**Kick-off: burn-in socket for 44-pad QFN chips**

Our burn-in customers power their chips for hours or days in an oven and need a socket that holds each chip without solder. We will build a clamshell socket: a latched, hinged lid over one chip, soldered into a burn-in board.

**Chip.** JEDEC MO-220 outline, 6 x 6 mm, 0.5 to 1.2 mm thick. It has 11 lands a side at 0.4 mm pitch, 0.2 mm wide and 0.3 to 0.5 mm long. The exposed die pad must be grounded.

**Board.** It is 1.6 mm thick. Plated holes are at least 0.6 mm, with centres no closer than 1.0 mm. Solder joints need 0.5 mm of tail showing. The socket must fit one way round only, and flux must wash out from under it. Sockets stand 28 mm apart across the board and 45 mm apart in depth. An open lid may not reach the next socket. Closed height is at most 24 mm above the board.

**Handling.** Operators load chips with tweezers all day. Closing and release take 20 N at most each. The released lid opens by itself to at least 90°, and an open lid survives a 20 N push at its edge. Life is 10,000 closings. Cleaning is by brush, dry air and alcohol, with no grease.

**Electrical.** Up to 1 A on a supply contact, under 100 milliohms a contact, and 100 V AC between neighbours for a minute.

**Heat.** The oven runs at 125 °C and a chip gives off up to 1 W. Oven air and a thermocouple must reach the top of the chip.

**Business.** We plan 20,000 a year. This is a mid-priced working tool: cost matters, but a lost contact ruins a test run.

We have the usual connector maker's shop: machining, presswork, moulding, toolmaking and bench assembly. Regular suppliers cover plating, castings, springs, rubber, sheet metal, turned parts, circuit boards and standard probes.

**Design reasoning**

**What a 0.2 mm land and a busy thumb ask**

Three demands shape the socket. Forty-four tips must land on pads 0.2 mm wide, every time, for 10,000 closings. Chip thickness varies by 0.7 mm, yet every contact should bend by the same amount. And a thumb may push 20 N in the wrong place, worst of all on the edge of an open lid.

**Getting from 0.4 mm pitch to drillable holes**

Holes of 0.6 mm overlap at 0.4 mm pitch. Two staggered rows a side still leave centres 0.8 mm apart within a row. Three rows give 1.2 mm, so the contacts come in three kinds, with tails 4.2, 5.5 and 6.8 mm from the chip's middle.

Spring probes under the lands are the obvious alternative. They run straight down and arrive at the board still at 0.4 mm pitch, so they would need a second board to fan them out. A flat stamped contact standing on edge does the fan-out in its own outline. It is blanked from 0.12 mm beryllium copper and leaves 0.28 mm of air to its neighbour.

The spring is a cantilever 5.95 mm long, from the post to the tip. At a mean depth of 0.235 mm its rate is 3EI/L³ ≈ 0.24 N/mm, so 0.3 mm of deflection gives 0.07 N. Bending at the root is 0.07 × 5.95 / (0.12 × 0.26² / 6) ≈ 310 MPa, about a third of age-hardened strip's yield. A 3 mm beam of the same depths would press about eight times as hard, some 24 N in all, and see about 310 × (5.95 / 3)² ≈ 1,200 MPa. The long beams therefore set the size of the body. As a beam bends, its tip wipes 0.07 mm inward along the land and breaks the oxide.

**A floating nest to hide the tips**

With a fixed seat, the tips would stand 0.3 mm proud under the tweezers. I put the chip in a nest that four light springs lift by 0.6 mm. Raised, its seat is 0.3 mm above the tips. Pressed down, it lands on four bosses of the base, and that stop sets the deflection whatever the chip's thickness.

The pocket is 6.1 mm square for a 6.0 mm chip. Slots of 0.2 mm guide the 0.12 mm tips. Chip play of 0.05 mm and tip play of 0.04 mm add up to 0.09 mm, which still leaves 0.07 mm of tip on the land before tolerances. Two posts guide the nest with 0.025 mm a side, less than the tips have, so the posts take the side loads and the tips don't.

**A sprung pad for chips from 0.5 to 1.2 mm**

A rigid boss in the lid, set for the thickest chip, would stop 0.7 mm short of the thinnest. That is more than the nest's whole stroke. The pad therefore slides 1.9 mm on two pins in the lid and rocks up to 3°, so it lies flat over the last 3° of closing. Before that it presses with its rear edge.

Four springs drive it, each about 0.57 N/mm. On the thinnest chip they are compressed 2.78 mm and give 6.3 N. Against them stand the contacts at 3.1 N, the nest springs at 1.2 N and the centre probe at 0.3 N, 4.6 N together. The nest therefore reaches its stop with about a third in hand. On the thickest chip, with the lid pressed right down, the pad springs give 8.5 N.

**A lid that opens itself and stops on its heels**

A torsion spring on the hinge pin holds about 6 N·mm with the lid shut and about 1.2 N·mm at 100° open. There the lid stands past upright, and heels on its two knuckles meet the base.

The heels bear about 3.2 mm below the pin, while a push on the lid's edge acts 23 mm above it. Twenty newtons become 20 × 23 / 3.2 ≈ 144 N at the heels and about 164 N on the pin. With 82 N at each knuckle, 1.8 mm inside the ear, a 1.6 mm pin sees about 370 MPa. Soft 420 stainless would be near yield, so the pin is hardened, to a yield above 1,000 MPa. The knuckle roots have 0.5 mm fillets for the same blow.

**A pivoted latch instead of a springy one**

Hooks moulded onto flexing arms would save a pin and a spring. But bending a 1.3 mm arm, 8.7 mm long, by the 0.85 mm bite strains it about 2.2 % at every closing. I don't trust hot resin with that for 10,000 cycles.

The latch turns on its own pin in the lid, with a coil spring under a rear arm. Its two hooks go under catches at the base's front corners. The catch faces are undercut by 2° so that the hooks can't creep out. The lid can be pushed about 0.4 mm beyond the latched position, so the hooks always drop in. Pressed 13°, they clear the catches by about 1.1 mm.

**Resin, draft and thin ribs**

Base, lid, latch, nest and pad are PEI, which bears oven heat and a few seconds of soldering. At 20,000 a year, injection moulding pays for its tools. It asks for draft (0.6° on most walls), cored corners and slides for the cross bores. The ribs between the contact posts are about 0.2 mm thick below their lead-ins, so ground blades form the grooves. The nest's hooks lie under windows in its plate, so that tool needs no slides.

Contacts come from a progressive die: 880,000 a year justify it. They are plated with gold and stay on a carrier until they are stitched in. The pins are cut from wire and knurled near one end. The knurl holds them, and the shank only locates.

**Bought in**

A spring probe with a 2.6 mm barrel grounds the die pad and carries some of its heat to the board. The coil springs come from a spring maker.

**Order of assembly**

1. Stitch the contacts into the base, seat them with a punch and press in the probe.
2. Drop in the nest springs and snap in the nest. The base's posts take it at full diameter 0.4 mm before the tips reach its funnels.
3. Fit the lid spring, pad springs and pad to the lid, then press in the two pad pins.
4. Set the lid between the ears, with its spring held wound, and press in the hinge pin.
5. Add the latch spring and latch, and press in the latch pin.

**Check against the brief**

- *Chip fit, 0.5 to 1.2 mm:* met in thickness: the pad uses 0.52 of its 1.1 mm drop and 0.41 of its 0.8 mm rise. In width, a common 6.1 mm body has no play, so the pocket must be set from the chips' limits.
- *Tweezers:* to be tested. The nest's reliefs bare only 0.2 mm of the thinnest chip.
- *Tips on the lands:* to be tested. After the wipe, the tip's middle is 0.08 mm from the inner end of the shortest land, and the play of chip and nest can take 0.075 mm of that. Tolerances get only 0.005 mm, so tips and nest slots must move about 0.07 mm outward.
- *Die pad grounded:* met, by the probe, pressed in 0.3 mm.
- *Spacing:* met. The socket is 24 mm wide, and about 39 mm deep with the lid open, against 28 and 45 mm.
- *Height:* met, about 21 mm of 24.
- *Holes:* met, 1.2 mm between the closest centres, against 1.0.
- *Tail showing:* met at 1.6 mm, with 0.6 mm. A board 10 % thicker leaves 0.44 mm, so the tails must grow by 0.1 mm.
- *One way round, flux:* met. Two unevenly placed pegs key the socket, and feet leave a 0.5 mm gap.
- *Closing force:* about 8 N by calculation when pressed 14 mm from the hinge pin, (8.5 × 12 + 6) / 14, plus the ramps. To be tested.
- *Release force:* estimated at 5 to 16 N midway between latch pin and top edge, depending on friction. To be tested. The push also tries to lift the lid against its hooks, and a thumb placed lower needs more: well over 20 N at 1.5 mm above the pin, with a friction of 0.3. The latch therefore needs a raised thumb pad near its top.
- *Opens to 90°:* met, 100°. The lid and its fittings, under 7 g at 14 mm, take at most 1 N·mm of the spring's 6.
- *20 N on the open lid:* the pin holds by calculation. The heels and the ears' 0.9 mm walls behind it are to be tested.
- *10,000 closings:* to be tested.
- *Contact resistance:* estimated at 28 milliohms. To be tested, along with 1 A.
- *100 V AC:* to be tested across the 0.28 mm gaps.
- *Cleaning:* met. Nothing needs grease, and the openings admit air and a brush.
- *Air and thermocouple:* met, through the side windows and a central hole in lid and pad.
- *1 W at 125 °C:* missed. I estimate 65 K/W through contacts and resin and 120 K/W through the probe, so about 42 K/W together. The seat would reach 167 °C, and I limit it to 150 °C to keep the contacts' spring force. At 1 W the oven must be set to about 108 °C. At 125 °C the chip may give off about 0.6 W. Before release, the resin pressure pad must become a metal heat sink that reaches up through the lid, keeps the central hole, and is shown to hold the seat below 150 °C at 1 W in the oven's air flow. Its path must be well under 60 K/W, since 42 × 60 / (42 + 60) ≈ 25 K/W in all would leave nothing in hand. The model still has the resin pad, without the heat sink.
- *Cost:* not costed. Tools and parts must be priced before release.

One hazard stays open. There is no second catch, so if the latch is flicked and not followed up by the finger, the lid flies open and can throw the chip out. The lid must get such a catch, or a brake at the hinge. One trade-off remains. Worn contacts can't be changed: the whole socket is unsoldered and replaced.

design.py (build123d, millimetres) builds the pieces and their assembly, and ends with product, the parts list, where each made piece names the folder of its shop programs. Its other words: bodies: what moves as one, the first standing still; joins: how the copies of a body hold; joints: a tree, each at 0 in the pose drawn; after: joints that move first; holds_by: the pair that keeps a setting, or hand, or load; flexible: thin and springy; stops: copies that meet at the end of a range; springs: their two ends; order: each copy with the way it comes from, and how far; show: about six seconds of the product at work; stands: false if it is held, hung or bolted down; mounted: what a wall, door or bench holds; comes_out: pulls right out; prop: only held or worked on; bends: pressed aside as the other moves; part_of: the larger machine; yearly: how many are made in a year; spec: the ratings, loads, sizes and flows of such a product; turn: leaves its place by turning; tolerances: datums, sizes and fits that matter, by piece.

FILE: design.py
"""Clamshell burn-in socket for a QFN44 chip. Mouldings have their origin on the board, under the middle of the chip."""
from math import atan2, cos, degrees, radians, sin, tan

from build123d import *


DRAFT = 0.6
SLOPE = tan(radians(DRAFT))
PLAY = 0.1  # the least gap a side between mouldings that move on each other, except at the guide posts
ROOT_R = 0.35  # inside corners
SIDE, FRONT, REAR = 12, -11.6, 13.8

# Chip: QFN44, JEDEC MO-220 outline, with lands 0.3 to 0.5 long and an exposed die pad
CHIP, CHIP_T, PITCH, PER_SIDE = 6, 0.85, 0.4, 11

# Pins
PIN_D, PIN_CHAMFER = 1.6, 0.15
TIGHT_D, FREE_D = 1.59, 1.8  # the shank only locates; the knurl holds the pin
KNURL, KNURL_L = 0.02, 1.6  # raised a side: its sharp crests sink in, leaving about 35 MPa in the thinnest wall
BORE_LIMITS, KNURL_LIMITS = [-0.025, 0.04], [0, 0.05]  # the smallest knurl still bites in the largest bore
MOUTH_D, MOUTH_L = 1.7, 0.8  # leads the pin in, and keeps the knurl away from the free edge
HINGE, PIVOT, PAD_PIVOT = (12, 9.5), (-10.1, 15.4), (0, 15.4)  # y, z
PAD_PIN_D, PAD_TIGHT_D, PAD_PIN_X, PAD_PIN_L = 1.2, 1.19, 3.2, 7
PINS = {"Pivot pin": (PIN_D, 2 * SIDE, MOUTH_L + 0.4), "Pad pin": (PAD_PIN_D, PAD_PIN_L, 0.3)}  # diameter, length, plain end behind the knurl

# Base
BASE_TOP, STANDOFF, FRONT_WALL_TOP = 11.3, 0.5, 9.1
FOOT_X, FRONT_FOOT_Y, REAR_FOOT_Y = 6.2, -5.6, 7.2
BEVEL_Y, BEVEL_Z = 12.4, 2
EAR_X, EAR_R = 8, 1.6
WINDOW_L, WINDOW_Z = 8.3, 8.4
NOTCH_X, NOTCH_Y, NOTCH_Z = 8.75, -8.65, 4.1
CATCH_Y, CATCH_Z, CATCH_RISE = -10, 7, tan(radians(2))
PEG_D, PEG_L = 1.7, 3
PEGS = [(-5.4, -9.9), (4.4, 9.6)]  # uneven, to key the socket to its board
WELL, WELL_CORNER, FLOOR, SILL = 19.8, 4, 3.2, 7.3
BOSS_AT, BOSS_D, SHOULDER, RELIEF, RELIEF_TOP = (5.3, 5.7), 4.6, 1.7, (15.6, 4.8), 1.2
FRONT_CORE_AT, EAR_CORE_AT, SILL_CORE_Y = (9.1, -8.7), (9.6, 10), 11.5
LEG_WAY, HOOK_ROOM = 1.75, 2.6
GROOVE_W, GROOVE_FLOOR, COMB_AT, COMB_SIZE, COMB_TOP = 0.14, 2.6, 9.7, (1, 5.4), 5.4
GUIDES = [(3.6, 8), (3.6, -8)]  # both on one side, so that the nest fits one way only
GUIDE_D, GUIDE_PLAY, GUIDE_BLOCK, GUIDE_FOOT, GUIDE_TOP, GUIDE_NOSE = 1.4, 0.025, (2.2, 4.2), 6.9, 9, 0.5  # ground inserts hold posts and slots to 0.01

# Contacts of age-hardened C17200 strip; r runs outward from the chip's middle
STRIP, BEAM_ROOT_W, BEAM_W, BEAM_TOP, CRANK_W, CRANK_TOP, KNEE = 0.12, 0.26, 0.2, 6.85, 0.36, 6.1, 5.25
TIP_AT, TIP_W, DEFLECTION = 2.85, 0.24, 0.3
ROOT_FROM, ROOT_TO, ROOT_H, POST_W, TAB_W, TAB_TOP = 2.35, 9.6, 1, 0.8, 0.55, 7
TAILS = {"A": 4.2, "B": 5.5, "C": 6.8}  # staggered, for 0.6 holes in a 1.6 board
TAIL_W, TAIL_L, TAIL_SLOT, BARB = 0.36, 2.2, 0.8, 0.1  # shorter than the pegs, which find the board first

# Centre pin: a bought spring probe, which grounds and cools the die pad
BARREL_D, BARREL_TOP, BARREL_HOLE, FLANGE_D, FLANGE_T, PLUNGER_D, PROBE_TAIL_D = 2.6, 6, 2.57, 3.2, 0.4, 2, 1

# Nest, pressed down on its stop
NEST_SIZE, NEST_UNDER, NEST_TOP, SEAT, SEAT_T, NEST_LIFT = WELL - 4 * PLAY, 7.2, 8.7, 7.4, 1.1, 0.6
POCKET, POCKET_WALL, TIP_SLOT_W, TIP_SLOT_L = CHIP + 0.1, 0.4, 0.2, 0.52
FUNNEL_H, FUNNEL_ANGLE, GUIDE_LAND = 0.25, 15, 0.6
LEG_X, LEG_Y, LEG_W, LEG_ROOT_W, LEG_T, LEG_BARB, LEG_LEAN = 8.2, 4.3, 2, 2.7, 1.05, 0.42, 0.06
HOOK_WINDOW, TWEEZER_RELIEF, LEAD_IN, PIN_ONE_AT = (1, LEG_ROOT_W), (8.4, 1.6), 30, (-3.2, -5)

# Lid
LID_UNDER, LID_TOP, LID_REAR, LID_R, CORNER_R, LID_OPEN = 11.4, 21, 7.6, 1, 0.5, 100
CHEEK_X, CHEEK_Y, CHEEK_Z = 8.1, -10, 13.1
RECESS_Y, BAY_Y, BAY_W = -7.1, -2.85, 8
CORE_AT, CORE_SIZE, VENT_SIZE = (7.45, 4.15), (3.1, 2.7), (2.9, 2.7)
LUG_X, SIGHT, SIDE_HOLE_D, SIDE_STEP_D, SIDE_STEP_L = 6.25, 1.4, 1.9, 2.4, 0.5
SLOT_Y, SLOT_SIZE = 5.4, (8, 1.4)
KNUCKLE_X, KNUCKLE_R, KNUCKLE_FILLET, HEEL_L, HEEL_T = 4.6, 2, 0.5, 3.9, 1.1
PAD_SPRING_TOP, LUG_POCKET_W, LUG_POCKET_TOP, LID_CORE_Y, CHEEK_CORE_AT = 15.9, 3, 19.6, 3, (10, -7.3)

# Latch
LATCH_FACE, LATCH_BACK, LATCH_TIP_T, LATCH_X = -11.55, -10.25, 1.1, CHEEK_X - 2 * PLAY
LATCH_SHOULDER, LATCH_SKIRT, LATCH_FOOT, LATCH_SWING = 12.7, 9.5, 5.2, 13
HOOK_X, HOOK_Y, SOLE = 9.1, -9.15, 0.8
HOOK_Z = CATCH_Z - 0.3  # overtravel, so that the hooks always drop in
ARM_END, ARM_UNDER, ARM_TOP = -3.8, 16.3, 17.9
FACE_HOLE, FACE_HOLE_DEPTH = (1.55, 1.4), 0.8
HUB_BACK, BEARING_L, LATCH_SPRING_Y, LATCH_SPRING_Z = -8.2, 3, -5.3, 12.6
REST_X, REST_TOP = (8.3, 10.5), (LID_UNDER + CHEEK_Z) / 2

# Pressure pad, lying on the chip
PAD_SIZE, PAD_UNDER, PAD_TOP, PAD_FACE, SPIGOT_D, SPIGOT_H = (18, 11.6), 9.3, 10.5, 5.2, 1.8, 0.8
PAD_DROP, PAD_RISE, PAD_ROCK, LUG_T, LUG_W = 1.1, 0.8, 3, 1.6, 3.6  # the stroke takes chips of 0.5 to 1.2, with play and tolerances

# Springs
SPRING_SEAT = 0.4
COILS = {
    "Nest spring": dict(wire=0.2, outer=2.1, active_coils=8, free_length=5.6, fitted_length=NEST_UNDER + SPRING_SEAT - FLOOR),
    "Pad spring": dict(wire=0.3, outer=2.7, active_coils=9, free_length=8.7, fitted_length=PAD_SPRING_TOP - PAD_TOP),
    "Latch spring": dict(wire=0.3, outer=3, active_coils=3.5, free_length=5.1, fitted_length=ARM_UNDER + SPRING_SEAT - LATCH_SPRING_Z),
}
WIRE_D, COIL_R, COIL_PITCH, FULL_TURNS, PRELOAD = 0.4, 1.2, 0.55, 11, 25
BASE_LEG, BASE_LEG_AT, LID_LEG, LID_LEG_AT = 4, -45, 6.2, 80  # length, and the angle at which it leaves the coil
WRAP = 360 * FULL_TURNS + LID_LEG_AT - BASE_LEG_AT
COIL_L = COIL_PITCH * WRAP / 360


def about(centre, angle, out, along=0):
    """The point (y, z) that lies out from centre at angle, and then along the tangent."""
    c, s = cos(radians(angle)), sin(radians(angle))
    return centre[0] + out * c - along * s, centre[1] + out * s + along * c


def two(x, y=0):
    return [(x, y), (-x, y)]


def four(x, y):
    return two(x, y) + two(x, -y)


def across(points, x0, x1, mode=Mode.ADD):
    """Extrudes a side outline (y, z) from x0 to x1."""
    with BuildSketch(Plane.YZ.offset(x0)) as outline:
        Polygon(*points, align=None)
    return extrude(outline.sketch, x1 - x0, dir=(1, 0, 0), mode=mode)


def bore(centre, d, x0, x1, mode=Mode.SUBTRACT):
    """A round hole from x0 to x1."""
    with BuildSketch(Plane.YZ.offset(x0)) as outline:
        with Locations(centre):
            Circle(d / 2)
    return extrude(outline.sketch, x1 - x0, mode=mode)


def drafted(size, places, z0, z1, mode=Mode.SUBTRACT, taper=DRAFT, corner=0):
    """Pockets or bosses that narrow from z0 to z1; size is a diameter or (x, y)."""
    with BuildSketch(Plane.XY.offset(z0)) as outline:
        with Locations(*places):
            Rectangle(*size) if isinstance(size, tuple) else Circle(size / 2)
        if corner:
            chamfer(outline.vertices(), corner)
    return extrude(outline.sketch, z1 - z0, taper=taper, mode=mode)


def funnels(size, places, z, way):
    """Lead-ins at height z to slots that run up (1) or down (-1) from there."""
    flare = 2 * FUNNEL_H * tan(radians(FUNNEL_ANGLE))
    drafted((size[0] + flare, size[1] + flare), places, z, z + way * FUNNEL_H, taper=FUNNEL_ANGLE)


def leg_groove(x, angle, length, width=1):
    """A sloping groove, on whose floor a leg of the lid spring lies."""
    root, tip = [about(HINGE, angle, COIL_R + WIRE_D / 2, run) for run in (0, 1.15 * length)]
    return across([root, tip, (tip[0], root[1])], x - width / 2, x + width / 2, Mode.SUBTRACT)


def level(piece, z):
    """The flat face at height z."""
    return min(piece.faces().filter_by(Plane.XY), key=lambda face: abs(face.center().Z - z))


def seat_d(spring):
    return COILS[spring]["outer"] + 0.3


def slits(r0, r1, width):
    """Size and places of a slit from r0 to r1 at every contact."""
    return (r1 - r0, width), [site * Pos((r0 + r1) / 2, 0) for _, site in SITES]


MIDDLE = [(0, 0)]
ROWS = [Rot(Z=90 * side) for side in range(4)]
SITES = [("ABC"[i % 3], row * Pos(0, (i - PER_SIDE // 2) * PITCH)) for row in ROWS for i in range(PER_SIDE)]
ARM_STOP = about(PIVOT, -LATCH_SWING, ARM_END - PIVOT[0], ARM_UNDER - PIVOT[1])[1]  # the bay's floor stops the arm
NOTCH = [(FRONT, NOTCH_Z), (NOTCH_Y, NOTCH_Z), (NOTCH_Y, CATCH_Z + CATCH_RISE * (NOTCH_Y - CATCH_Y)),
         (CATCH_Y, CATCH_Z), (NOTCH_Y, BASE_TOP), (FRONT, BASE_TOP)]


def make_base():
    with BuildPart() as base:
        across([(FRONT, 0), (BEVEL_Y, 0), (REAR, BEVEL_Z), (REAR - SLOPE * (BASE_TOP - BEVEL_Z), BASE_TOP),
                (FRONT + SLOPE * BASE_TOP, BASE_TOP), (FRONT, STANDOFF)], -SIDE, SIDE)
        fillet(base.edges().filter_by(Axis.X).group_by(Axis.Z)[-1].sort_by(Axis.Y)[-1], EAR_R)
        # Four feet and two pegs
        across([(FRONT, 0), (REAR, 0), (REAR, STANDOFF), (FRONT, STANDOFF)], -FOOT_X, FOOT_X, Mode.SUBTRACT)
        across([(FRONT_FOOT_Y, 0), (REAR_FOOT_Y, 0), (REAR_FOOT_Y, STANDOFF), (FRONT_FOOT_Y, STANDOFF)], -SIDE, SIDE, Mode.SUBTRACT)
        drafted(PEG_D, PEGS, STANDOFF, -PEG_L, Mode.ADD)
        chamfer(base.edges().group_by(Axis.Z)[0], 0.25)
        # Well, side windows, low front wall and the sill between the ears
        drafted((WELL + PLAY, WELL + PLAY), MIDDLE, BASE_TOP, FLOOR, corner=WELL_CORNER)
        drafted((3 * SIDE, WINDOW_L), MIDDLE, BASE_TOP, WINDOW_Z)
        across([(FRONT, FRONT_WALL_TOP), (NOTCH_Y, FRONT_WALL_TOP), (NOTCH_Y, BASE_TOP), (FRONT, BASE_TOP)], -NOTCH_X, NOTCH_X, Mode.SUBTRACT)
        drafted((2 * EAR_X, 10), [(0, HINGE[0])], BASE_TOP, SILL)
        # Ramped, slightly undercut catches, and the hinge bores
        for s in (1, -1):
            across(NOTCH, s * NOTCH_X, s * SIDE, Mode.SUBTRACT)
            bore(HINGE, MOUTH_D, s * (SIDE - MOUTH_L), s * SIDE)
        bore(HINGE, TIGHT_D, -SIDE, SIDE)
        # Notches that stop the lid's heels, chamfered to clear the fillets at their roots
        heel_floor = HINGE[1] - HEEL_L - 4 * PLAY
        for s in (1, -1):
            across([(HINGE[0], heel_floor), (REAR, heel_floor), (REAR, SILL), (HINGE[0] - KNUCKLE_FILLET, SILL), (HINGE[0], SILL - KNUCKLE_FILLET)],
                   s * (KNUCKLE_X - 3 * PLAY), s * (EAR_X - SLOPE * (BASE_TOP - SILL)), Mode.SUBTRACT)
        # Bosses that guide the nest springs and stop the nest
        drafted(BOSS_D, four(*BOSS_AT), FLOOR, NEST_UNDER, Mode.ADD)
        fillet(level(base, FLOOR).edges(), ROOT_R)
        drafted(GUIDE_BLOCK, GUIDES, FLOOR, GUIDE_FOOT, Mode.ADD)
        drafted(seat_d("Nest spring"), four(*BOSS_AT), NEST_UNDER, FLOOR)
        # Two pointed posts, which take the nest before it reaches the contacts' tips
        drafted(GUIDE_D, GUIDES, GUIDE_FOOT, GUIDE_TOP, Mode.ADD, taper=0)
        drafted(GUIDE_D, GUIDES, GUIDE_TOP, GUIDE_TOP + GUIDE_NOSE, Mode.ADD, taper=LEAD_IN)
        # Windows and shoulders for the nest's hooks
        drafted((LEG_WAY, LEG_W + 5 * PLAY), four(LEG_X - PLAY + LEG_WAY / 2, LEG_Y), FLOOR + ROOT_R, SHOULDER, taper=0)
        drafted((HOOK_ROOM, LEG_ROOT_W), four(LEG_X + LEG_BARB, LEG_Y), STANDOFF, SHOULDER)
        # Groove for the lid spring's leg, and coring of the corners and the rear wall
        leg_groove(-COIL_L / 2, BASE_LEG_AT, -BASE_LEG)
        drafted((2.8, 2.8), two(*FRONT_CORE_AT), 0, SHOULDER + 0.4, corner=0.5)
        drafted((2.2, 3), two(*EAR_CORE_AT), 0, SILL - 1.3, corner=0.5)
        drafted((11.6, 1.1), [(0, SILL_CORE_Y)], STANDOFF, heel_floor - 1.2)
        # A comb for each row: its ribs hold the contacts' roots and posts upright and apart
        drafted(COMB_SIZE, [row * Pos(COMB_AT, 0) for row in ROWS], FLOOR, COMB_TOP, Mode.ADD)
        grooves = slits(ROOT_FROM - PLAY, ROOT_TO + PLAY, GROOVE_W + 2 * SLOPE * (COMB_TOP - GROOVE_FLOOR))
        drafted(*grooves, COMB_TOP, GROOVE_FLOOR)
        funnels(*grooves, COMB_TOP, -1)
        funnels(*slits(TAILS["A"] - TAIL_SLOT, ROOT_TO - POST_W, GROOVE_W), FLOOR, -1)
        # A slot for each tail, the centre pin's hole, and a relief under the rows
        drafted((TAIL_SLOT, GROOVE_W), [site * Pos(TAILS[kind], 0) for kind, site in SITES], GROOVE_FLOOR, RELIEF_TOP, taper=0)
        drafted(BARREL_HOLE, MIDDLE, FLOOR, RELIEF_TOP, taper=0)
        for size in (RELIEF, RELIEF[::-1]):
            drafted(size, MIDDLE, STANDOFF, RELIEF_TOP)
    return base.part


def contact_edges(kind):
    """Corners (r, height, radius) of the flat blank: from the carrier tab over beam and tip, round the window, and under root and barbed tail."""
    tail, small = TAILS[kind], 0.1
    top, post, tab, tip = GROOVE_FLOOR + ROOT_H, ROOT_TO - POST_W, ROOT_TO - TAB_W, SEAT + DEFLECTION
    inner, outer, ankle, under = TIP_AT - TIP_W / 2, TIP_AT + TIP_W / 2, KNEE - (BEAM_TOP - CRANK_TOP), CRANK_TOP - CRANK_W
    heel, neck = ankle + CRANK_W * tan(radians(45 / 2)), BEAM_TOP - BEAM_W
    flank = [(0.1, -TAIL_L, 0), (TAIL_W / 2, 0.4 - TAIL_L, 0), (TAIL_W / 2, STANDOFF, 1), (TAIL_SLOT / 2 + BARB, RELIEF_TOP + 0.3, 0),
             (TAIL_SLOT / 2, RELIEF_TOP + 0.35, 0), (TAIL_SLOT / 2, GROOVE_FLOOR, 0.06)]
    over = [(tab, TAB_TOP, 0), (tab, BEAM_TOP, small), (KNEE, BEAM_TOP, 0.6), (ankle, CRANK_TOP, 0.4), (outer, CRANK_TOP, 2 * small), (outer, tip, small), (inner, tip, small)]
    window = [(inner, CRANK_TOP, 0), (inner + CRANK_W, under, 0.3), (heel, under, 0.6), (heel + neck - under, neck, 0.4),
              (post, BEAM_TOP - BEAM_ROOT_W, 0.3), (post, top, 0.3), (ROOT_FROM, top, 0)]
    below = [(ROOT_FROM, GROOVE_FLOOR, small), *[(tail - w, z, radius) for w, z, radius in flank[::-1]]]
    behind = [*[(tail + w, z, radius) for w, z, radius in flank], (ROOT_TO, GROOVE_FLOOR, 0.3), (ROOT_TO, TAB_TOP, 0)]
    return over, window, below, behind


def make_contact(kind):
    """A tapered beam on a stiff post; the tab and the root's toe lie open from above, for the punch that seats it.
    Drawn unloaded, its tip in the chip by the deflection"""
    corners = sum(contact_edges(kind), [])
    with BuildPart() as contact:
        with BuildSketch() as blank:
            Polygon(*[corner[:2] for corner in corners], align=None)
            for r, z, radius in corners:
                if radius:
                    fillet(blank.vertices().sort_by_distance((r, z, 0))[0], radius)
        extrude(amount=STRIP)
    return contact.part


def make_centre_pin():
    """The probe's barrel, with flange and solder tail; its barb and the spring inside are left off"""
    with BuildPart() as barrel:
        drafted(BARREL_D, MIDDLE, STANDOFF, BARREL_TOP, Mode.ADD, taper=0)
        drafted(PROBE_TAIL_D, MIDDLE, STANDOFF, -TAIL_L, Mode.ADD, taper=0)
        chamfer([level(barrel, z).outer_wire().edge() for z in (STANDOFF, -TAIL_L)], 0.25)
        drafted(FLANGE_D, MIDDLE, FLOOR, FLOOR + FLANGE_T, Mode.ADD, taper=0)
        drafted(PLUNGER_D + 0.04, MIDDLE, BARREL_TOP, FLOOR, taper=0)
    return barrel.part


def make_centre_plunger():
    """Pressed in by the chip as far as the contacts are"""
    with BuildPart() as plunger:
        drafted(PLUNGER_D, MIDDLE, FLOOR + DEFLECTION, SEAT, Mode.ADD, taper=0)
        chamfer(plunger.edges().filter_by(GeomType.CIRCLE), 0.1)
    return plunger.part


def make_nest():
    """The floating guide plate"""
    hook = SHOULDER - NEST_LIFT
    with BuildPart() as nest:
        # Four hooked legs
        for z, x, w in ((NEST_UNDER, LEG_X + LEG_LEAN, LEG_ROOT_W), (hook, LEG_X, LEG_W)):
            with BuildSketch(Plane.XY.offset(z)):
                with Locations((x + LEG_T / 2, LEG_Y)):
                    Rectangle(LEG_T, w)
        loft()
        with BuildSketch(Plane.XZ.offset(-LEG_Y)):
            Polygon((LEG_X + LEG_T, hook), (LEG_X - LEG_BARB, hook), (LEG_X - LEG_BARB, hook - 0.15), (LEG_X, hook - 0.8), (LEG_X + LEG_T, hook - 0.8), align=None)
        extrude(amount=LEG_W / 2, both=True)
        mirror(about=Plane.XZ)
        mirror(about=Plane.YZ)
        # Plate, with a window over each hook and a seat for each spring
        drafted((NEST_SIZE, NEST_SIZE), MIDDLE, NEST_UNDER, NEST_TOP, Mode.ADD, corner=WELL_CORNER)
        drafted((CHIP + 3.4, CHIP + 3.4), MIDDLE, NEST_UNDER, SEAT - SEAT_T, Mode.ADD, taper=20, corner=1.8)
        drafted(HOOK_WINDOW, four(LEG_X + LEG_LEAN - HOOK_WINDOW[0] / 2, LEG_Y), NEST_UNDER, NEST_TOP, taper=0)
        drafted(seat_d("Nest spring"), four(*BOSS_AT), NEST_UNDER, NEST_UNDER + SPRING_SEAT)
        # Pocket for the MO-220 body, with lead-in, tweezer reliefs and a dimple at pin 1
        drafted((POCKET, POCKET), MIDDLE, NEST_TOP, SEAT, taper=0)
        mouth = POCKET + 2 * tan(radians(LEAD_IN)) * (NEST_TOP - SEAT - POCKET_WALL)
        drafted((mouth, mouth), MIDDLE, NEST_TOP, SEAT + POCKET_WALL, taper=LEAD_IN)
        for size in (TWEEZER_RELIEF, TWEEZER_RELIEF[::-1]):
            drafted(size, MIDDLE, NEST_TOP, SEAT + POCKET_WALL - 0.1, taper=10)
        drafted(1, [PIN_ONE_AT], NEST_TOP, NEST_TOP - 0.3)
        # A slot guides each contact's tip, and a funnel leads it in from below
        slots = slits(POCKET / 2 - TIP_SLOT_L, POCKET / 2, TIP_SLOT_W)
        drafted(*slots, SEAT - SEAT_T, SEAT, taper=0)
        funnels(*slots, SEAT - SEAT_T, 1)
        drafted(PLUNGER_D + 4 * PLAY, MIDDLE, SEAT - SEAT_T, SEAT, taper=0)
        # A hole and a slot for the guide posts, closer than the tips' slots, and opened out above so that the plate may tilt
        for place, slack in zip(GUIDES, (0, 3 * PLAY)):
            for z, d in ((NEST_UNDER, GUIDE_D + 2 * GUIDE_PLAY), (NEST_UNDER + GUIDE_LAND, GUIDE_D + 3 * PLAY)):
                with BuildSketch(Plane.XY.offset(z)):
                    with Locations(place):
                        SlotOverall(d + slack, d, rotation=90) if slack else Circle(d / 2)
                extrude(amount=NEST_TOP - z, mode=Mode.SUBTRACT)
    return nest.part


HEEL = [about(HINGE, LID_OPEN - 90, *end) for end in ((HEEL_L - 0.15, 0), (HEEL_L, HEEL_T))]  # open, it stands against a notch in the sill
KNUCKLE_UNDER = [(LID_REAR + 0.6, LID_UNDER), about(HINGE, 180, KNUCKLE_R)]
LUG_POCKETS = (LUG_POCKET_W, LUG_W + 4 * PLAY), two(LUG_X + (LUG_POCKET_W - LUG_T) / 2 - 2 * PLAY), LID_UNDER, LUG_POCKET_TOP


def make_lid():
    outer, lean = EAR_X - 1.5 * PLAY, SLOPE * (LID_TOP - HINGE[1])
    with BuildPart() as lid:
        # Two drafted knuckles with heels, filleted where the blow at the stop pulls on them
        across([(LID_REAR - 0.5, LID_UNDER), *KNUCKLE_UNDER, HINGE, *HEEL, (LID_REAR - 0.5, LID_TOP - 2)], KNUCKLE_X, outer)
        bore(HINGE, 2 * KNUCKLE_R, KNUCKLE_X, outer, Mode.ADD)
        roots = [*KNUCKLE_UNDER, about(HINGE, LID_OPEN - 90, KNUCKLE_R)]
        fillet([lid.edges().filter_by(Axis.X).sort_by_distance((outer, *root))[0] for root in roots], KNUCKLE_FILLET)
        with BuildSketch(Plane.XZ):
            Polygon((KNUCKLE_X, HINGE[1]), (KNUCKLE_X + lean, LID_TOP), (KNUCKLE_X, LID_TOP), align=None)
            Polygon((outer, HINGE[1]), (outer, LID_TOP), (outer - lean, LID_TOP), align=None)
        extrude(amount=-2 * REAR, mode=Mode.SUBTRACT)
        mirror(about=Plane.YZ)
        # Body
        drafted((2 * SIDE, LID_REAR - FRONT), [(0, (LID_REAR + FRONT) / 2)], LID_UNDER, LID_TOP, Mode.ADD)
        fillet(lid.edges().group_by(Axis.Z)[-1].sort_by(Axis.Y)[:3], LID_R)
        fillet([e for e in lid.edges().filter_by(GeomType.LINE) if abs((e % 0).Z) > 0.9 and e.center().Y < 0], CORNER_R)
        # Room for the latch: its shoulders, its plate, and the bay of its arm
        across([(FRONT, LID_UNDER), (CHEEK_Y + PLAY, LID_UNDER), (CHEEK_Y, CHEEK_Z), (FRONT, CHEEK_Z)], -SIDE, SIDE, Mode.SUBTRACT)
        for width, back, floor in ((2 * CHEEK_X, HUB_BACK + 4 * PLAY, LID_UNDER), (2 * CHEEK_X, RECESS_Y, ARM_STOP), (BAY_W, BAY_Y, ARM_STOP)):
            drafted((width, 2 * (back - FRONT)), [(0, FRONT)], LID_TOP, floor)
        drafted(seat_d("Latch spring"), [(0, LATCH_SPRING_Y)], ARM_STOP, LATCH_SPRING_Z)
        # Openings in the top
        drafted(CORE_SIZE, four(*CORE_AT), LID_TOP, PAD_SPRING_TOP + 1.4)
        drafted(VENT_SIZE, MIDDLE, LID_TOP, LID_UNDER)
        drafted(SLOT_SIZE, [(0, SLOT_Y)], LID_TOP, LID_UNDER + 3)
        drafted((SIGHT, SIGHT), two(LUG_X), LID_TOP, LID_TOP - 3)
        # Coring, and pockets for the pad's lugs and springs
        drafted((8.6, 1.1), [(0, LID_CORE_Y)], LID_UNDER, LUG_POCKET_TOP)
        drafted((1.5, 1.8), two(*CHEEK_CORE_AT), LID_UNDER, LUG_POCKET_TOP)
        drafted(*LUG_POCKETS)
        drafted(seat_d("Pad spring"), four(*CORE_AT), LID_UNDER, PAD_SPRING_TOP)
        # Groove for the lid spring's leg
        leg_groove(COIL_L / 2, LID_LEG_AT, LID_LEG)
        # Pin bores
        bore(HINGE, FREE_D, -SIDE, SIDE)
        bore(PIVOT, TIGHT_D, -SIDE, SIDE)
        for s in (1, -1):
            bore(PAD_PIVOT, PAD_TIGHT_D, s * PAD_PIN_X, s * SIDE)
            bore(PAD_PIVOT, SIDE_HOLE_D, s * (PAD_PIN_X + PAD_PIN_L), s * SIDE)
            bore(PAD_PIVOT, SIDE_STEP_D, s * (SIDE - SIDE_STEP_L), s * SIDE)
            bore(PIVOT, MOUTH_D, s * (SIDE - MOUTH_L), s * SIDE)
    return lid.part


def make_latch():
    hook = [(y, HOOK_Z + CATCH_RISE * (y - CATCH_Y)) for y in (LATCH_BACK, HOOK_Y)]
    with BuildPart() as latch:
        # Thumb plate and skirt
        across([(LATCH_FACE, LATCH_SKIRT), (LATCH_BACK, LATCH_SKIRT), (LATCH_BACK, ARM_TOP), (LATCH_FACE + LATCH_TIP_T, LID_TOP), (LATCH_FACE, LID_TOP)], -LATCH_X, LATCH_X)
        fillet(latch.edges().filter_by(Axis.X).group_by(Axis.Z)[-1].sort_by(Axis.Y)[0], LID_R)
        across([(LATCH_FACE, LATCH_SKIRT), (LATCH_BACK, LATCH_SKIRT), (LATCH_BACK, LATCH_SHOULDER), (LATCH_FACE, LATCH_SHOULDER)], -SIDE, SIDE)
        # Legs with round-nosed hooks
        with BuildSketch(Plane.YZ.offset(HOOK_X), Plane.YZ.offset(-SIDE)):
            with BuildLine():
                edge = Polyline((HOOK_Y, HOOK_Z - 0.2), hook[1], hook[0], (LATCH_BACK, LATCH_SKIRT), (LATCH_FACE, LATCH_SKIRT), (LATCH_FACE, LATCH_FOOT), (LATCH_FACE + SOLE, LATCH_FOOT))
                TangentArc(edge @ 1, edge @ 0, tangent=(1, 0))
            make_face()
        extrude(amount=SIDE - HOOK_X, dir=(1, 0, 0))
        # Two pads on which it rests against the lid's cheeks
        for s in (1, -1):
            across([(LATCH_BACK, LID_UNDER), (CHEEK_Y + PLAY, LID_UNDER), (CHEEK_Y + PLAY / 2, REST_TOP), (LATCH_BACK, REST_TOP)], *[s * x for x in REST_X])
        # Hub, open at the back between its two bearings
        across([(LATCH_BACK, LATCH_SHOULDER), (HUB_BACK, PIVOT[1] - 1), (HUB_BACK, ARM_TOP), (LATCH_BACK, ARM_TOP)], -LATCH_X, LATCH_X)
        across([(y, PIVOT[1] + s * FREE_D / 2) for y, s in ((PIVOT[0], -1), (HUB_BACK, -1), (HUB_BACK, 1), (PIVOT[0], 1))], BEARING_L - LATCH_X, LATCH_X - BEARING_L, Mode.SUBTRACT)
        bore(PIVOT, FREE_D, -SIDE, SIDE)
        # Arm in the lid's bay
        with BuildSketch(Plane.XZ.offset(-HUB_BACK)):
            with Locations((0, (ARM_UNDER + ARM_TOP) / 2)):
                Rectangle(BAY_W - 0.5, ARM_TOP - ARM_UNDER)
        extrude(amount=HUB_BACK - ARM_END, taper=DRAFT)
        with BuildSketch(Plane.XY.offset(ARM_UNDER)):
            SlotCenterPoint((0, ARM_END), (0, LATCH_SPRING_Y), seat_d("Latch spring"))
        extrude(amount=SPRING_SEAT, mode=Mode.SUBTRACT)
        # Square hole in the face
        with BuildSketch(Plane.XZ.offset(-LATCH_FACE)):
            with Locations((0, (ARM_UNDER + ARM_TOP) / 2)):
                Rectangle(*FACE_HOLE)
        extrude(amount=-FACE_HOLE_DEPTH, mode=Mode.SUBTRACT)
    return latch.part


def lug_slot(x0, x1):
    with BuildSketch(Plane.YZ.offset(x0)) as outline:
        with Locations((PAD_PIVOT[0], PAD_PIVOT[1] + (PAD_DROP - PAD_RISE) / 2)):
            SlotOverall(PAD_DROP + PAD_RISE + PAD_PIN_D, PAD_PIN_D + 2 * PLAY, rotation=90)
    return extrude(outline.sketch, x1 - x0, mode=Mode.SUBTRACT)


def make_pressure_pad():
    """Slides and rocks on two pins"""
    with BuildPart() as pad:
        drafted(PAD_SIZE, MIDDLE, PAD_TOP, PAD_UNDER, Mode.ADD, corner=1)
        drafted((PAD_FACE, PAD_FACE), MIDDLE, PAD_UNDER, SEAT + CHIP_T, Mode.ADD)
        drafted((LUG_T, LUG_W), two(LUG_X), PAD_TOP, PAD_PIVOT[1] + PAD_DROP + LUG_W / 2, Mode.ADD)
        fillet([e for z in (PAD_UNDER, PAD_TOP) for root in level(pad, z).inner_wires() for e in root.edges()], ROOT_R)
        chamfer(pad.edges().group_by(Axis.Z)[-1].filter_by(Axis.X), 0.7)
        lug_slot(-SIDE, SIDE)
        drafted(SPIGOT_D, four(*CORE_AT), PAD_TOP, PAD_TOP + SPIGOT_H, Mode.ADD, taper=5)
        drafted(2.4, MIDDLE, PAD_TOP, SEAT + CHIP_T)  # lets oven air or a thermocouple reach the chip
    return pad.part


def pin_profile(name):
    """Half the pin's outline (r, z), from the end that goes in first."""
    d, length, plain = PINS[name]
    r, c, z0, z1 = d / 2, PIN_CHAMFER, length - plain - KNURL_L, length - plain
    return [(0, 0), (r - c, 0), (r, c), (r, z0), (r + KNURL, z0 + c), (r + KNURL, z1 - c), (r, z1), (r, length - c), (r - c, length), (0, length)]


def make_pin(name):
    """The straight knurl of 12 teeth is drawn plain, at its crests"""
    with BuildPart() as pin:
        with BuildSketch(Plane.XZ):
            Polygon(*pin_profile(name), align=None)
        revolve(axis=Axis.Z)
    return pin.part


def make_coil(name):
    size = COILS[name]
    with BuildPart() as coil:
        with BuildSketch():
            Circle(size["outer"] / 2)
            Circle(size["outer"] / 2 - size["wire"], mode=Mode.SUBTRACT)
        extrude(amount=size["fitted_length"])
    return coil.part


BASE_LEG_ENDS = [(-COIL_L / 2, *about((0, 0), BASE_LEG_AT, COIL_R, -run)) for run in (BASE_LEG, 0)]
LID_LEG_ENDS = [(COIL_L / 2, *about((0, 0), LID_LEG_AT, COIL_R, run)) for run in (0, LID_LEG)]


def make_lid_spring():
    """A torsion spring about x, which winds tighter as the lid shuts"""
    with BuildPart() as spring:
        start = Plane((-COIL_L / 2, 0, 0), x_dir=(0, *about((0, 0), BASE_LEG_AT, 1)), z_dir=(1, 0, 0))
        helix = start * Edge.make_helix(COIL_PITCH, COIL_L, COIL_R)
        with BuildSketch(Plane(helix @ 0, z_dir=Vector(BASE_LEG_ENDS[1]) - BASE_LEG_ENDS[0])):
            Circle(WIRE_D / 2)
        arcs = WRAP // 120
        sweep(path=Wire([helix.trim(i / arcs, (i + 1) / arcs) for i in range(arcs)]), is_frenet=True)
        for end, leg in zip(spring.faces().filter_by(GeomType.PLANE).sort_by(Axis.X), (BASE_LEG, LID_LEG)):
            extrude(end, leg)
    return spring.part


def make_chip():
    with BuildPart() as chip:
        Box(CHIP, CHIP, CHIP_T, align=(Align.CENTER, Align.CENTER, Align.MIN))
    return chip.part


BOARD = Pos(0, 0, PEG_L)
UPRIGHT = Pos(0, STRIP / 2) * Rot(X=90)

if __name__ == "__main__":
    contact = {kind: make_contact(kind) for kind in TAILS}
    pivot_pin, pad_pin = make_pin("Pivot pin"), make_pin("Pad pin")
    nest_spring, pad_spring = make_coil("Nest spring"), make_coil("Pad spring")
    assembly = Compound(children=[
        BOARD * make_base(),  # Base-1
        *[BOARD * site * UPRIGHT * contact[kind] for kind, site in SITES if kind == "A"],  # Contact A
        *[BOARD * site * UPRIGHT * contact[kind] for kind, site in SITES if kind == "B"],  # Contact B
        *[BOARD * site * UPRIGHT * contact[kind] for kind, site in SITES if kind == "C"],  # Contact C
        BOARD * make_centre_pin(),  # Centre pin-1
        BOARD * make_centre_plunger(),  # Centre plunger-1
        *[BOARD * Pos(x, y, FLOOR) * nest_spring for x, y in four(*BOSS_AT)],  # Nest spring
        BOARD * make_nest(),  # Nest-1
        BOARD * Pos(0, 0, SEAT) * make_chip(),  # Chip-1
        BOARD * make_lid(),  # Lid-1
        BOARD * Pos(0, *HINGE) * make_lid_spring(),  # Lid spring-1
        *[BOARD * Pos(-SIDE, *axis) * Rot(Y=90) * pivot_pin for axis in (HINGE, PIVOT)],  # Pivot pin
        BOARD * make_latch(),  # Latch-1
        BOARD * Pos(0, LATCH_SPRING_Y, LATCH_SPRING_Z) * make_coil("Latch spring"),  # Latch spring-1
        BOARD * make_pressure_pad(),  # Pressure pad-1
        *[BOARD * Pos(x, y, PAD_TOP) * pad_spring for x, y in four(*CORE_AT)],  # Pad spring
        *[BOARD * Pos(s * PAD_PIN_X, *PAD_PIVOT) * Rot(Y=s * 90) * pad_pin for s in (1, -1)],  # Pad pin
    ])


def at(x, y, z):
    return [x, y, z + PEG_L]


def coil_ends(name, places, z, lower, upper):
    return [{"copy": f"{name}-{i}", "from": [lower, at(x, y, z)], "to": [upper, at(x, y, z + COILS[name]["fitted_length"])]} for i, (x, y) in enumerate(places, 1)]


def copies(name, count):
    return [f"{name}-{i + 1}" for i in range(count)]


CONTACT_ROWS = [copies(f"Contact {kind}", sum(k == kind for k, _ in SITES)) for kind in TAILS]
CONTACTS = sum(CONTACT_ROWS, [])
RESIN = {"material": "PEI", "finish": "#2e2e30 plastic"}
PIN_STEEL = {"material": "stainless steel 420", "finish": "stainless steel"}
WIRE = {"material": "stainless steel 304", "finish": "stainless steel"}
PROBE = {"bought": "spring probe, through-hole, barbed barrel 2.6, flat plunger 2, stroke 0.6, 0.3 N at mid stroke, to 175 C",
         "material": "brass C360", "finish": "gold"}
LID_HOME = -round(degrees(atan2(LID_UNDER - BASE_TOP, HINGE[0] - NOTCH_Y)), 2)  # pressed onto the base
UP, DOWN = [0, 0, 1], [0, 0, -1]

product = {
    "name": "QFN44 clamshell burn-in test socket",
    "yearly": 20000,
    "pieces": {
        "Base": {"folder": "base", **RESIN},
        "Lid": {"folder": "lid", **RESIN},
        "Latch": {"folder": "latch", **RESIN},
        "Nest": {"folder": "nest", **RESIN},
        "Pressure pad": {"folder": "pressure_pad", **RESIN},
        **{f"Contact {kind}": {"folder": f"contact_{kind.lower()}", "material": "beryllium copper", "finish": "gold", "flexible": True} for kind in TAILS},
        "Pivot pin": {"folder": "pivot_pin", **PIN_STEEL},
        "Pad pin": {"folder": "pad_pin", **PIN_STEEL},
        "Lid spring": {"folder": "lid_spring", "material": "stainless spring steel 301", "finish": "stainless steel"},
        **{name: {"folder": name.lower().replace(" ", "_"), **WIRE} for name in COILS},
        "Centre pin": PROBE,
        "Centre plunger": PROBE,
        "Chip": {"bought": "QFN44 package 6 x 6 x 0.85, 0.4 pitch", "material": "epoxy moulding compound", "finish": "black plastic", "grams": 0.1, "prop": True},
    },
    "tolerances": {
        "Base": {"features": [{"at": [s * (SIDE - 2 * MOUTH_L), *HINGE], "size": BORE_LIMITS} for s in (1, -1)]},
        "Lid": {"features": [{"at": [s * x, *axis], "size": BORE_LIMITS}
                             for x, axis in ((SIDE - 2 * MOUTH_L, PIVOT), (PAD_PIN_X + PAD_PIN_L - KNURL_L, PAD_PIVOT)) for s in (1, -1)]},
        **{name: {"features": [{"at": [d / 2 + KNURL, 0, length - plain - KNURL_L / 2], "size": KNURL_LIMITS}]} for name, (d, length, plain) in PINS.items()},
    },
    "bodies": {
        "base": ["Base-1"],
        "nest": ["Nest-1"],
        "plunger": ["Centre plunger-1"],
        "chip": ["Chip-1"],
        "lid": ["Lid-1", "Pivot pin-2", "Latch spring-1", *copies("Pad pin", 2), *copies("Pad spring", 4)],
        "latch": ["Latch-1"],
        "pad": ["Pressure pad-1"],
    },
    "joins": [
        *[[c, "Base-1", "press"] for c in CONTACTS],  # the barbs bite into the ends of the slot
        ["Centre pin-1", "Base-1", "press"],
        ["Nest-1", "Base-1", "snap"],  # the hooks only keep it captive: it floats by NEST_LIFT
        ["Pivot pin-1", "Base-1", "press"],
        *[[pin, "Lid-1", "press"] for pin in ("Pivot pin-2", "Pad pin-1", "Pad pin-2")],
    ],
    "joints": [
        # The lid is drawn pressed down; let go, its springs lift it 0.8 degrees, until the hooks bear on the catches
        {"name": "lid", "type": "hinge", "on": "base", "moves": "lid", "at": at(0, *HINGE), "axis": [-1, 0, 0], "range": [LID_HOME, LID_OPEN],
         "after": {"latch": LATCH_SWING}, "holds_by": ["Latch-1", "Base-1"]},
        {"name": "latch", "type": "hinge", "on": "lid", "moves": "latch", "at": at(0, *PIVOT), "axis": [-1, 0, 0], "range": [0, LATCH_SWING]},
        {"name": "pad", "type": "turn-slide", "on": "lid", "moves": "pad", "at": at(0, *PAD_PIVOT), "axis": UP, "about": [1, 0, 0],
         "range": {"slide": [-PAD_DROP, PAD_RISE], "turn": [-PAD_ROCK, PAD_ROCK]}, "after": {"latch": LATCH_SWING, "lid": LID_OPEN}},
        {"name": "nest", "type": "slide", "on": "base", "moves": "nest", "at": at(0, 0, SEAT), "axis": UP, "range": [0, NEST_LIFT],
         "after": {"latch": LATCH_SWING, "lid": LID_OPEN}},
        {"name": "plunger", "type": "slide", "on": "base", "moves": "plunger", "at": at(0, 0, SEAT), "axis": UP, "range": [-DEFLECTION, DEFLECTION],
         "after": {"latch": LATCH_SWING, "lid": LID_OPEN, "nest": NEST_LIFT}},
        {"name": "chip", "type": "slide", "on": "nest", "moves": "chip", "at": at(0, 0, SEAT), "axis": UP, "range": [0, 12], "comes_out": True,
         "after": {"latch": LATCH_SWING, "lid": LID_OPEN}},
    ],
    "stops": [
        {"joint": "lid", "at": LID_HOME, "between": ["Lid-1", "Base-1"]},
        {"joint": "lid", "at": LID_OPEN, "between": ["Lid-1", "Base-1"]},
        {"joint": "latch", "at": 0, "between": ["Latch-1", "Lid-1"]},
        {"joint": "latch", "at": LATCH_SWING, "between": ["Latch-1", "Lid-1"]},
        {"joint": "nest", "at": 0, "between": ["Nest-1", "Base-1"]},
        {"joint": "nest", "at": NEST_LIFT, "between": ["Nest-1", "Base-1"]},
        {"joint": "pad.slide", "at": -PAD_DROP, "between": ["Pressure pad-1", "Pad pin-1"]},
        {"joint": "pad.slide", "at": PAD_RISE, "between": ["Pressure pad-1", "Pad pin-1"]},
    ],
    "bends": [[c, "Chip-1"] for c in CONTACTS],
    "springs": [
        *coil_ends("Nest spring", four(*BOSS_AT), FLOOR, "base", "nest"),
        *coil_ends("Pad spring", four(*CORE_AT), PAD_TOP, "pad", "lid"),
        *coil_ends("Latch spring", [(0, LATCH_SPRING_Y)], LATCH_SPRING_Z, "lid", "latch"),
        {"copy": "Lid spring-1", "from": ["base", Vector(at(0, *HINGE)) + BASE_LEG_ENDS[0]], "to": ["lid", Vector(at(0, *HINGE)) + LID_LEG_ENDS[1]]},
    ],
    "order": [
        {"put": ["Base-1"]},
        *[{"put": row, "from": UP, "travel": 16} for row in CONTACT_ROWS],  # stitched in from the reel, then seated by tab and toe
        {"put": ["Centre pin-1", "Centre plunger-1"], "from": UP, "travel": 16},
        {"put": copies("Nest spring", 4), "from": UP, "travel": 12},
        {"put": ["Nest-1"], "from": UP, "travel": 14},
        {"put": ["Chip-1"], "from": UP, "travel": 8},  # the user loads it into the finished, open socket
        {"group": "cover", "steps": [
            {"put": ["Lid-1"]},
            {"put": ["Lid spring-1"], "from": DOWN, "travel": 10},
            {"put": copies("Pad spring", 4), "from": DOWN, "travel": 12},
            {"put": ["Pressure pad-1"], "from": DOWN, "travel": 14},
            {"put": ["Pad pin-1"], "from": [1, 0, 0], "travel": 12},
            {"put": ["Pad pin-2"], "from": [-1, 0, 0], "travel": 12},
        ]},
        {"put": ["@cover"], "from": UP, "travel": 12},  # a fixture holds the lid spring wound until the pin is in
        {"put": ["Pivot pin-1"], "from": [1, 0, 0], "travel": 26},
        {"put": ["Latch spring-1"], "from": UP, "travel": 12},
        {"put": ["Latch-1"], "from": [0, -1, 0], "travel": 12},  # a blade holds its spring down meanwhile
        {"put": ["Pivot pin-2"], "from": [1, 0, 0], "travel": 26},
    ],
    "show": [
        {"move": {"latch": LATCH_SWING}, "seconds": 0.5},
        {"move": {"lid": 5.8, "pad.slide": -PAD_DROP, "pad.turn": PAD_ROCK}, "seconds": 0.15},
        {"move": {"lid": 9.5, "nest": NEST_LIFT, "plunger": DEFLECTION}, "seconds": 0.15},
        {"move": {"lid": LID_OPEN, "pad.turn": 0}, "seconds": 0.9},
        {"move": {"chip": 10, "latch": 0}, "seconds": 1},
        {"move": {"chip": 0}, "seconds": 1},
        {"move": {"lid": 12}, "seconds": 1.1},
        {"move": {"lid": 9.5, "pad.turn": PAD_ROCK}, "seconds": 0.2},
        {"move": {"lid": 5.8, "latch": 1.5, "nest": 0, "plunger": 0}, "seconds": 0.3},
        {"move": {"lid": 0, "latch": 6.5, "pad.slide": 0, "pad.turn": 0}, "seconds": 0.4},
        {"move": {"latch": 0}, "seconds": 0.3},
    ],
    "stands": False,
    "mounted": ["Base-1"],
    "part_of": "burn-in board",
    "spec": {
        "mates": [["Nest-1", "QFN44 6x6 seat, JEDEC MO-220", at(0, 0, SEAT), UP], ["Base-1", "through-hole footprint on a 1.6 board", at(0, 0, 0), DOWN]],
        "size": [2 * SIDE, round(HEEL[0][0] - FRONT, 1), LID_TOP + PEG_L], "range_c": [-40, 150], "celsius": [-40, 150],
        "watts": 1,  # the chip's heat, which lifts it about 40 K: the oven is set that much lower; the socket takes no power
        "loads": [{"on": "Lid-1", "newtons": 20, "way": DOWN, "at": at(0, BAY_Y + 0.7, LID_TOP)},
                  {"joint": "lid", "newtons": 20},
                  {"on": "Latch-1", "newtons": 20, "way": [0, 1, 0], "at": at(0, LATCH_FACE, LID_TOP - LID_R)}],
    },
}
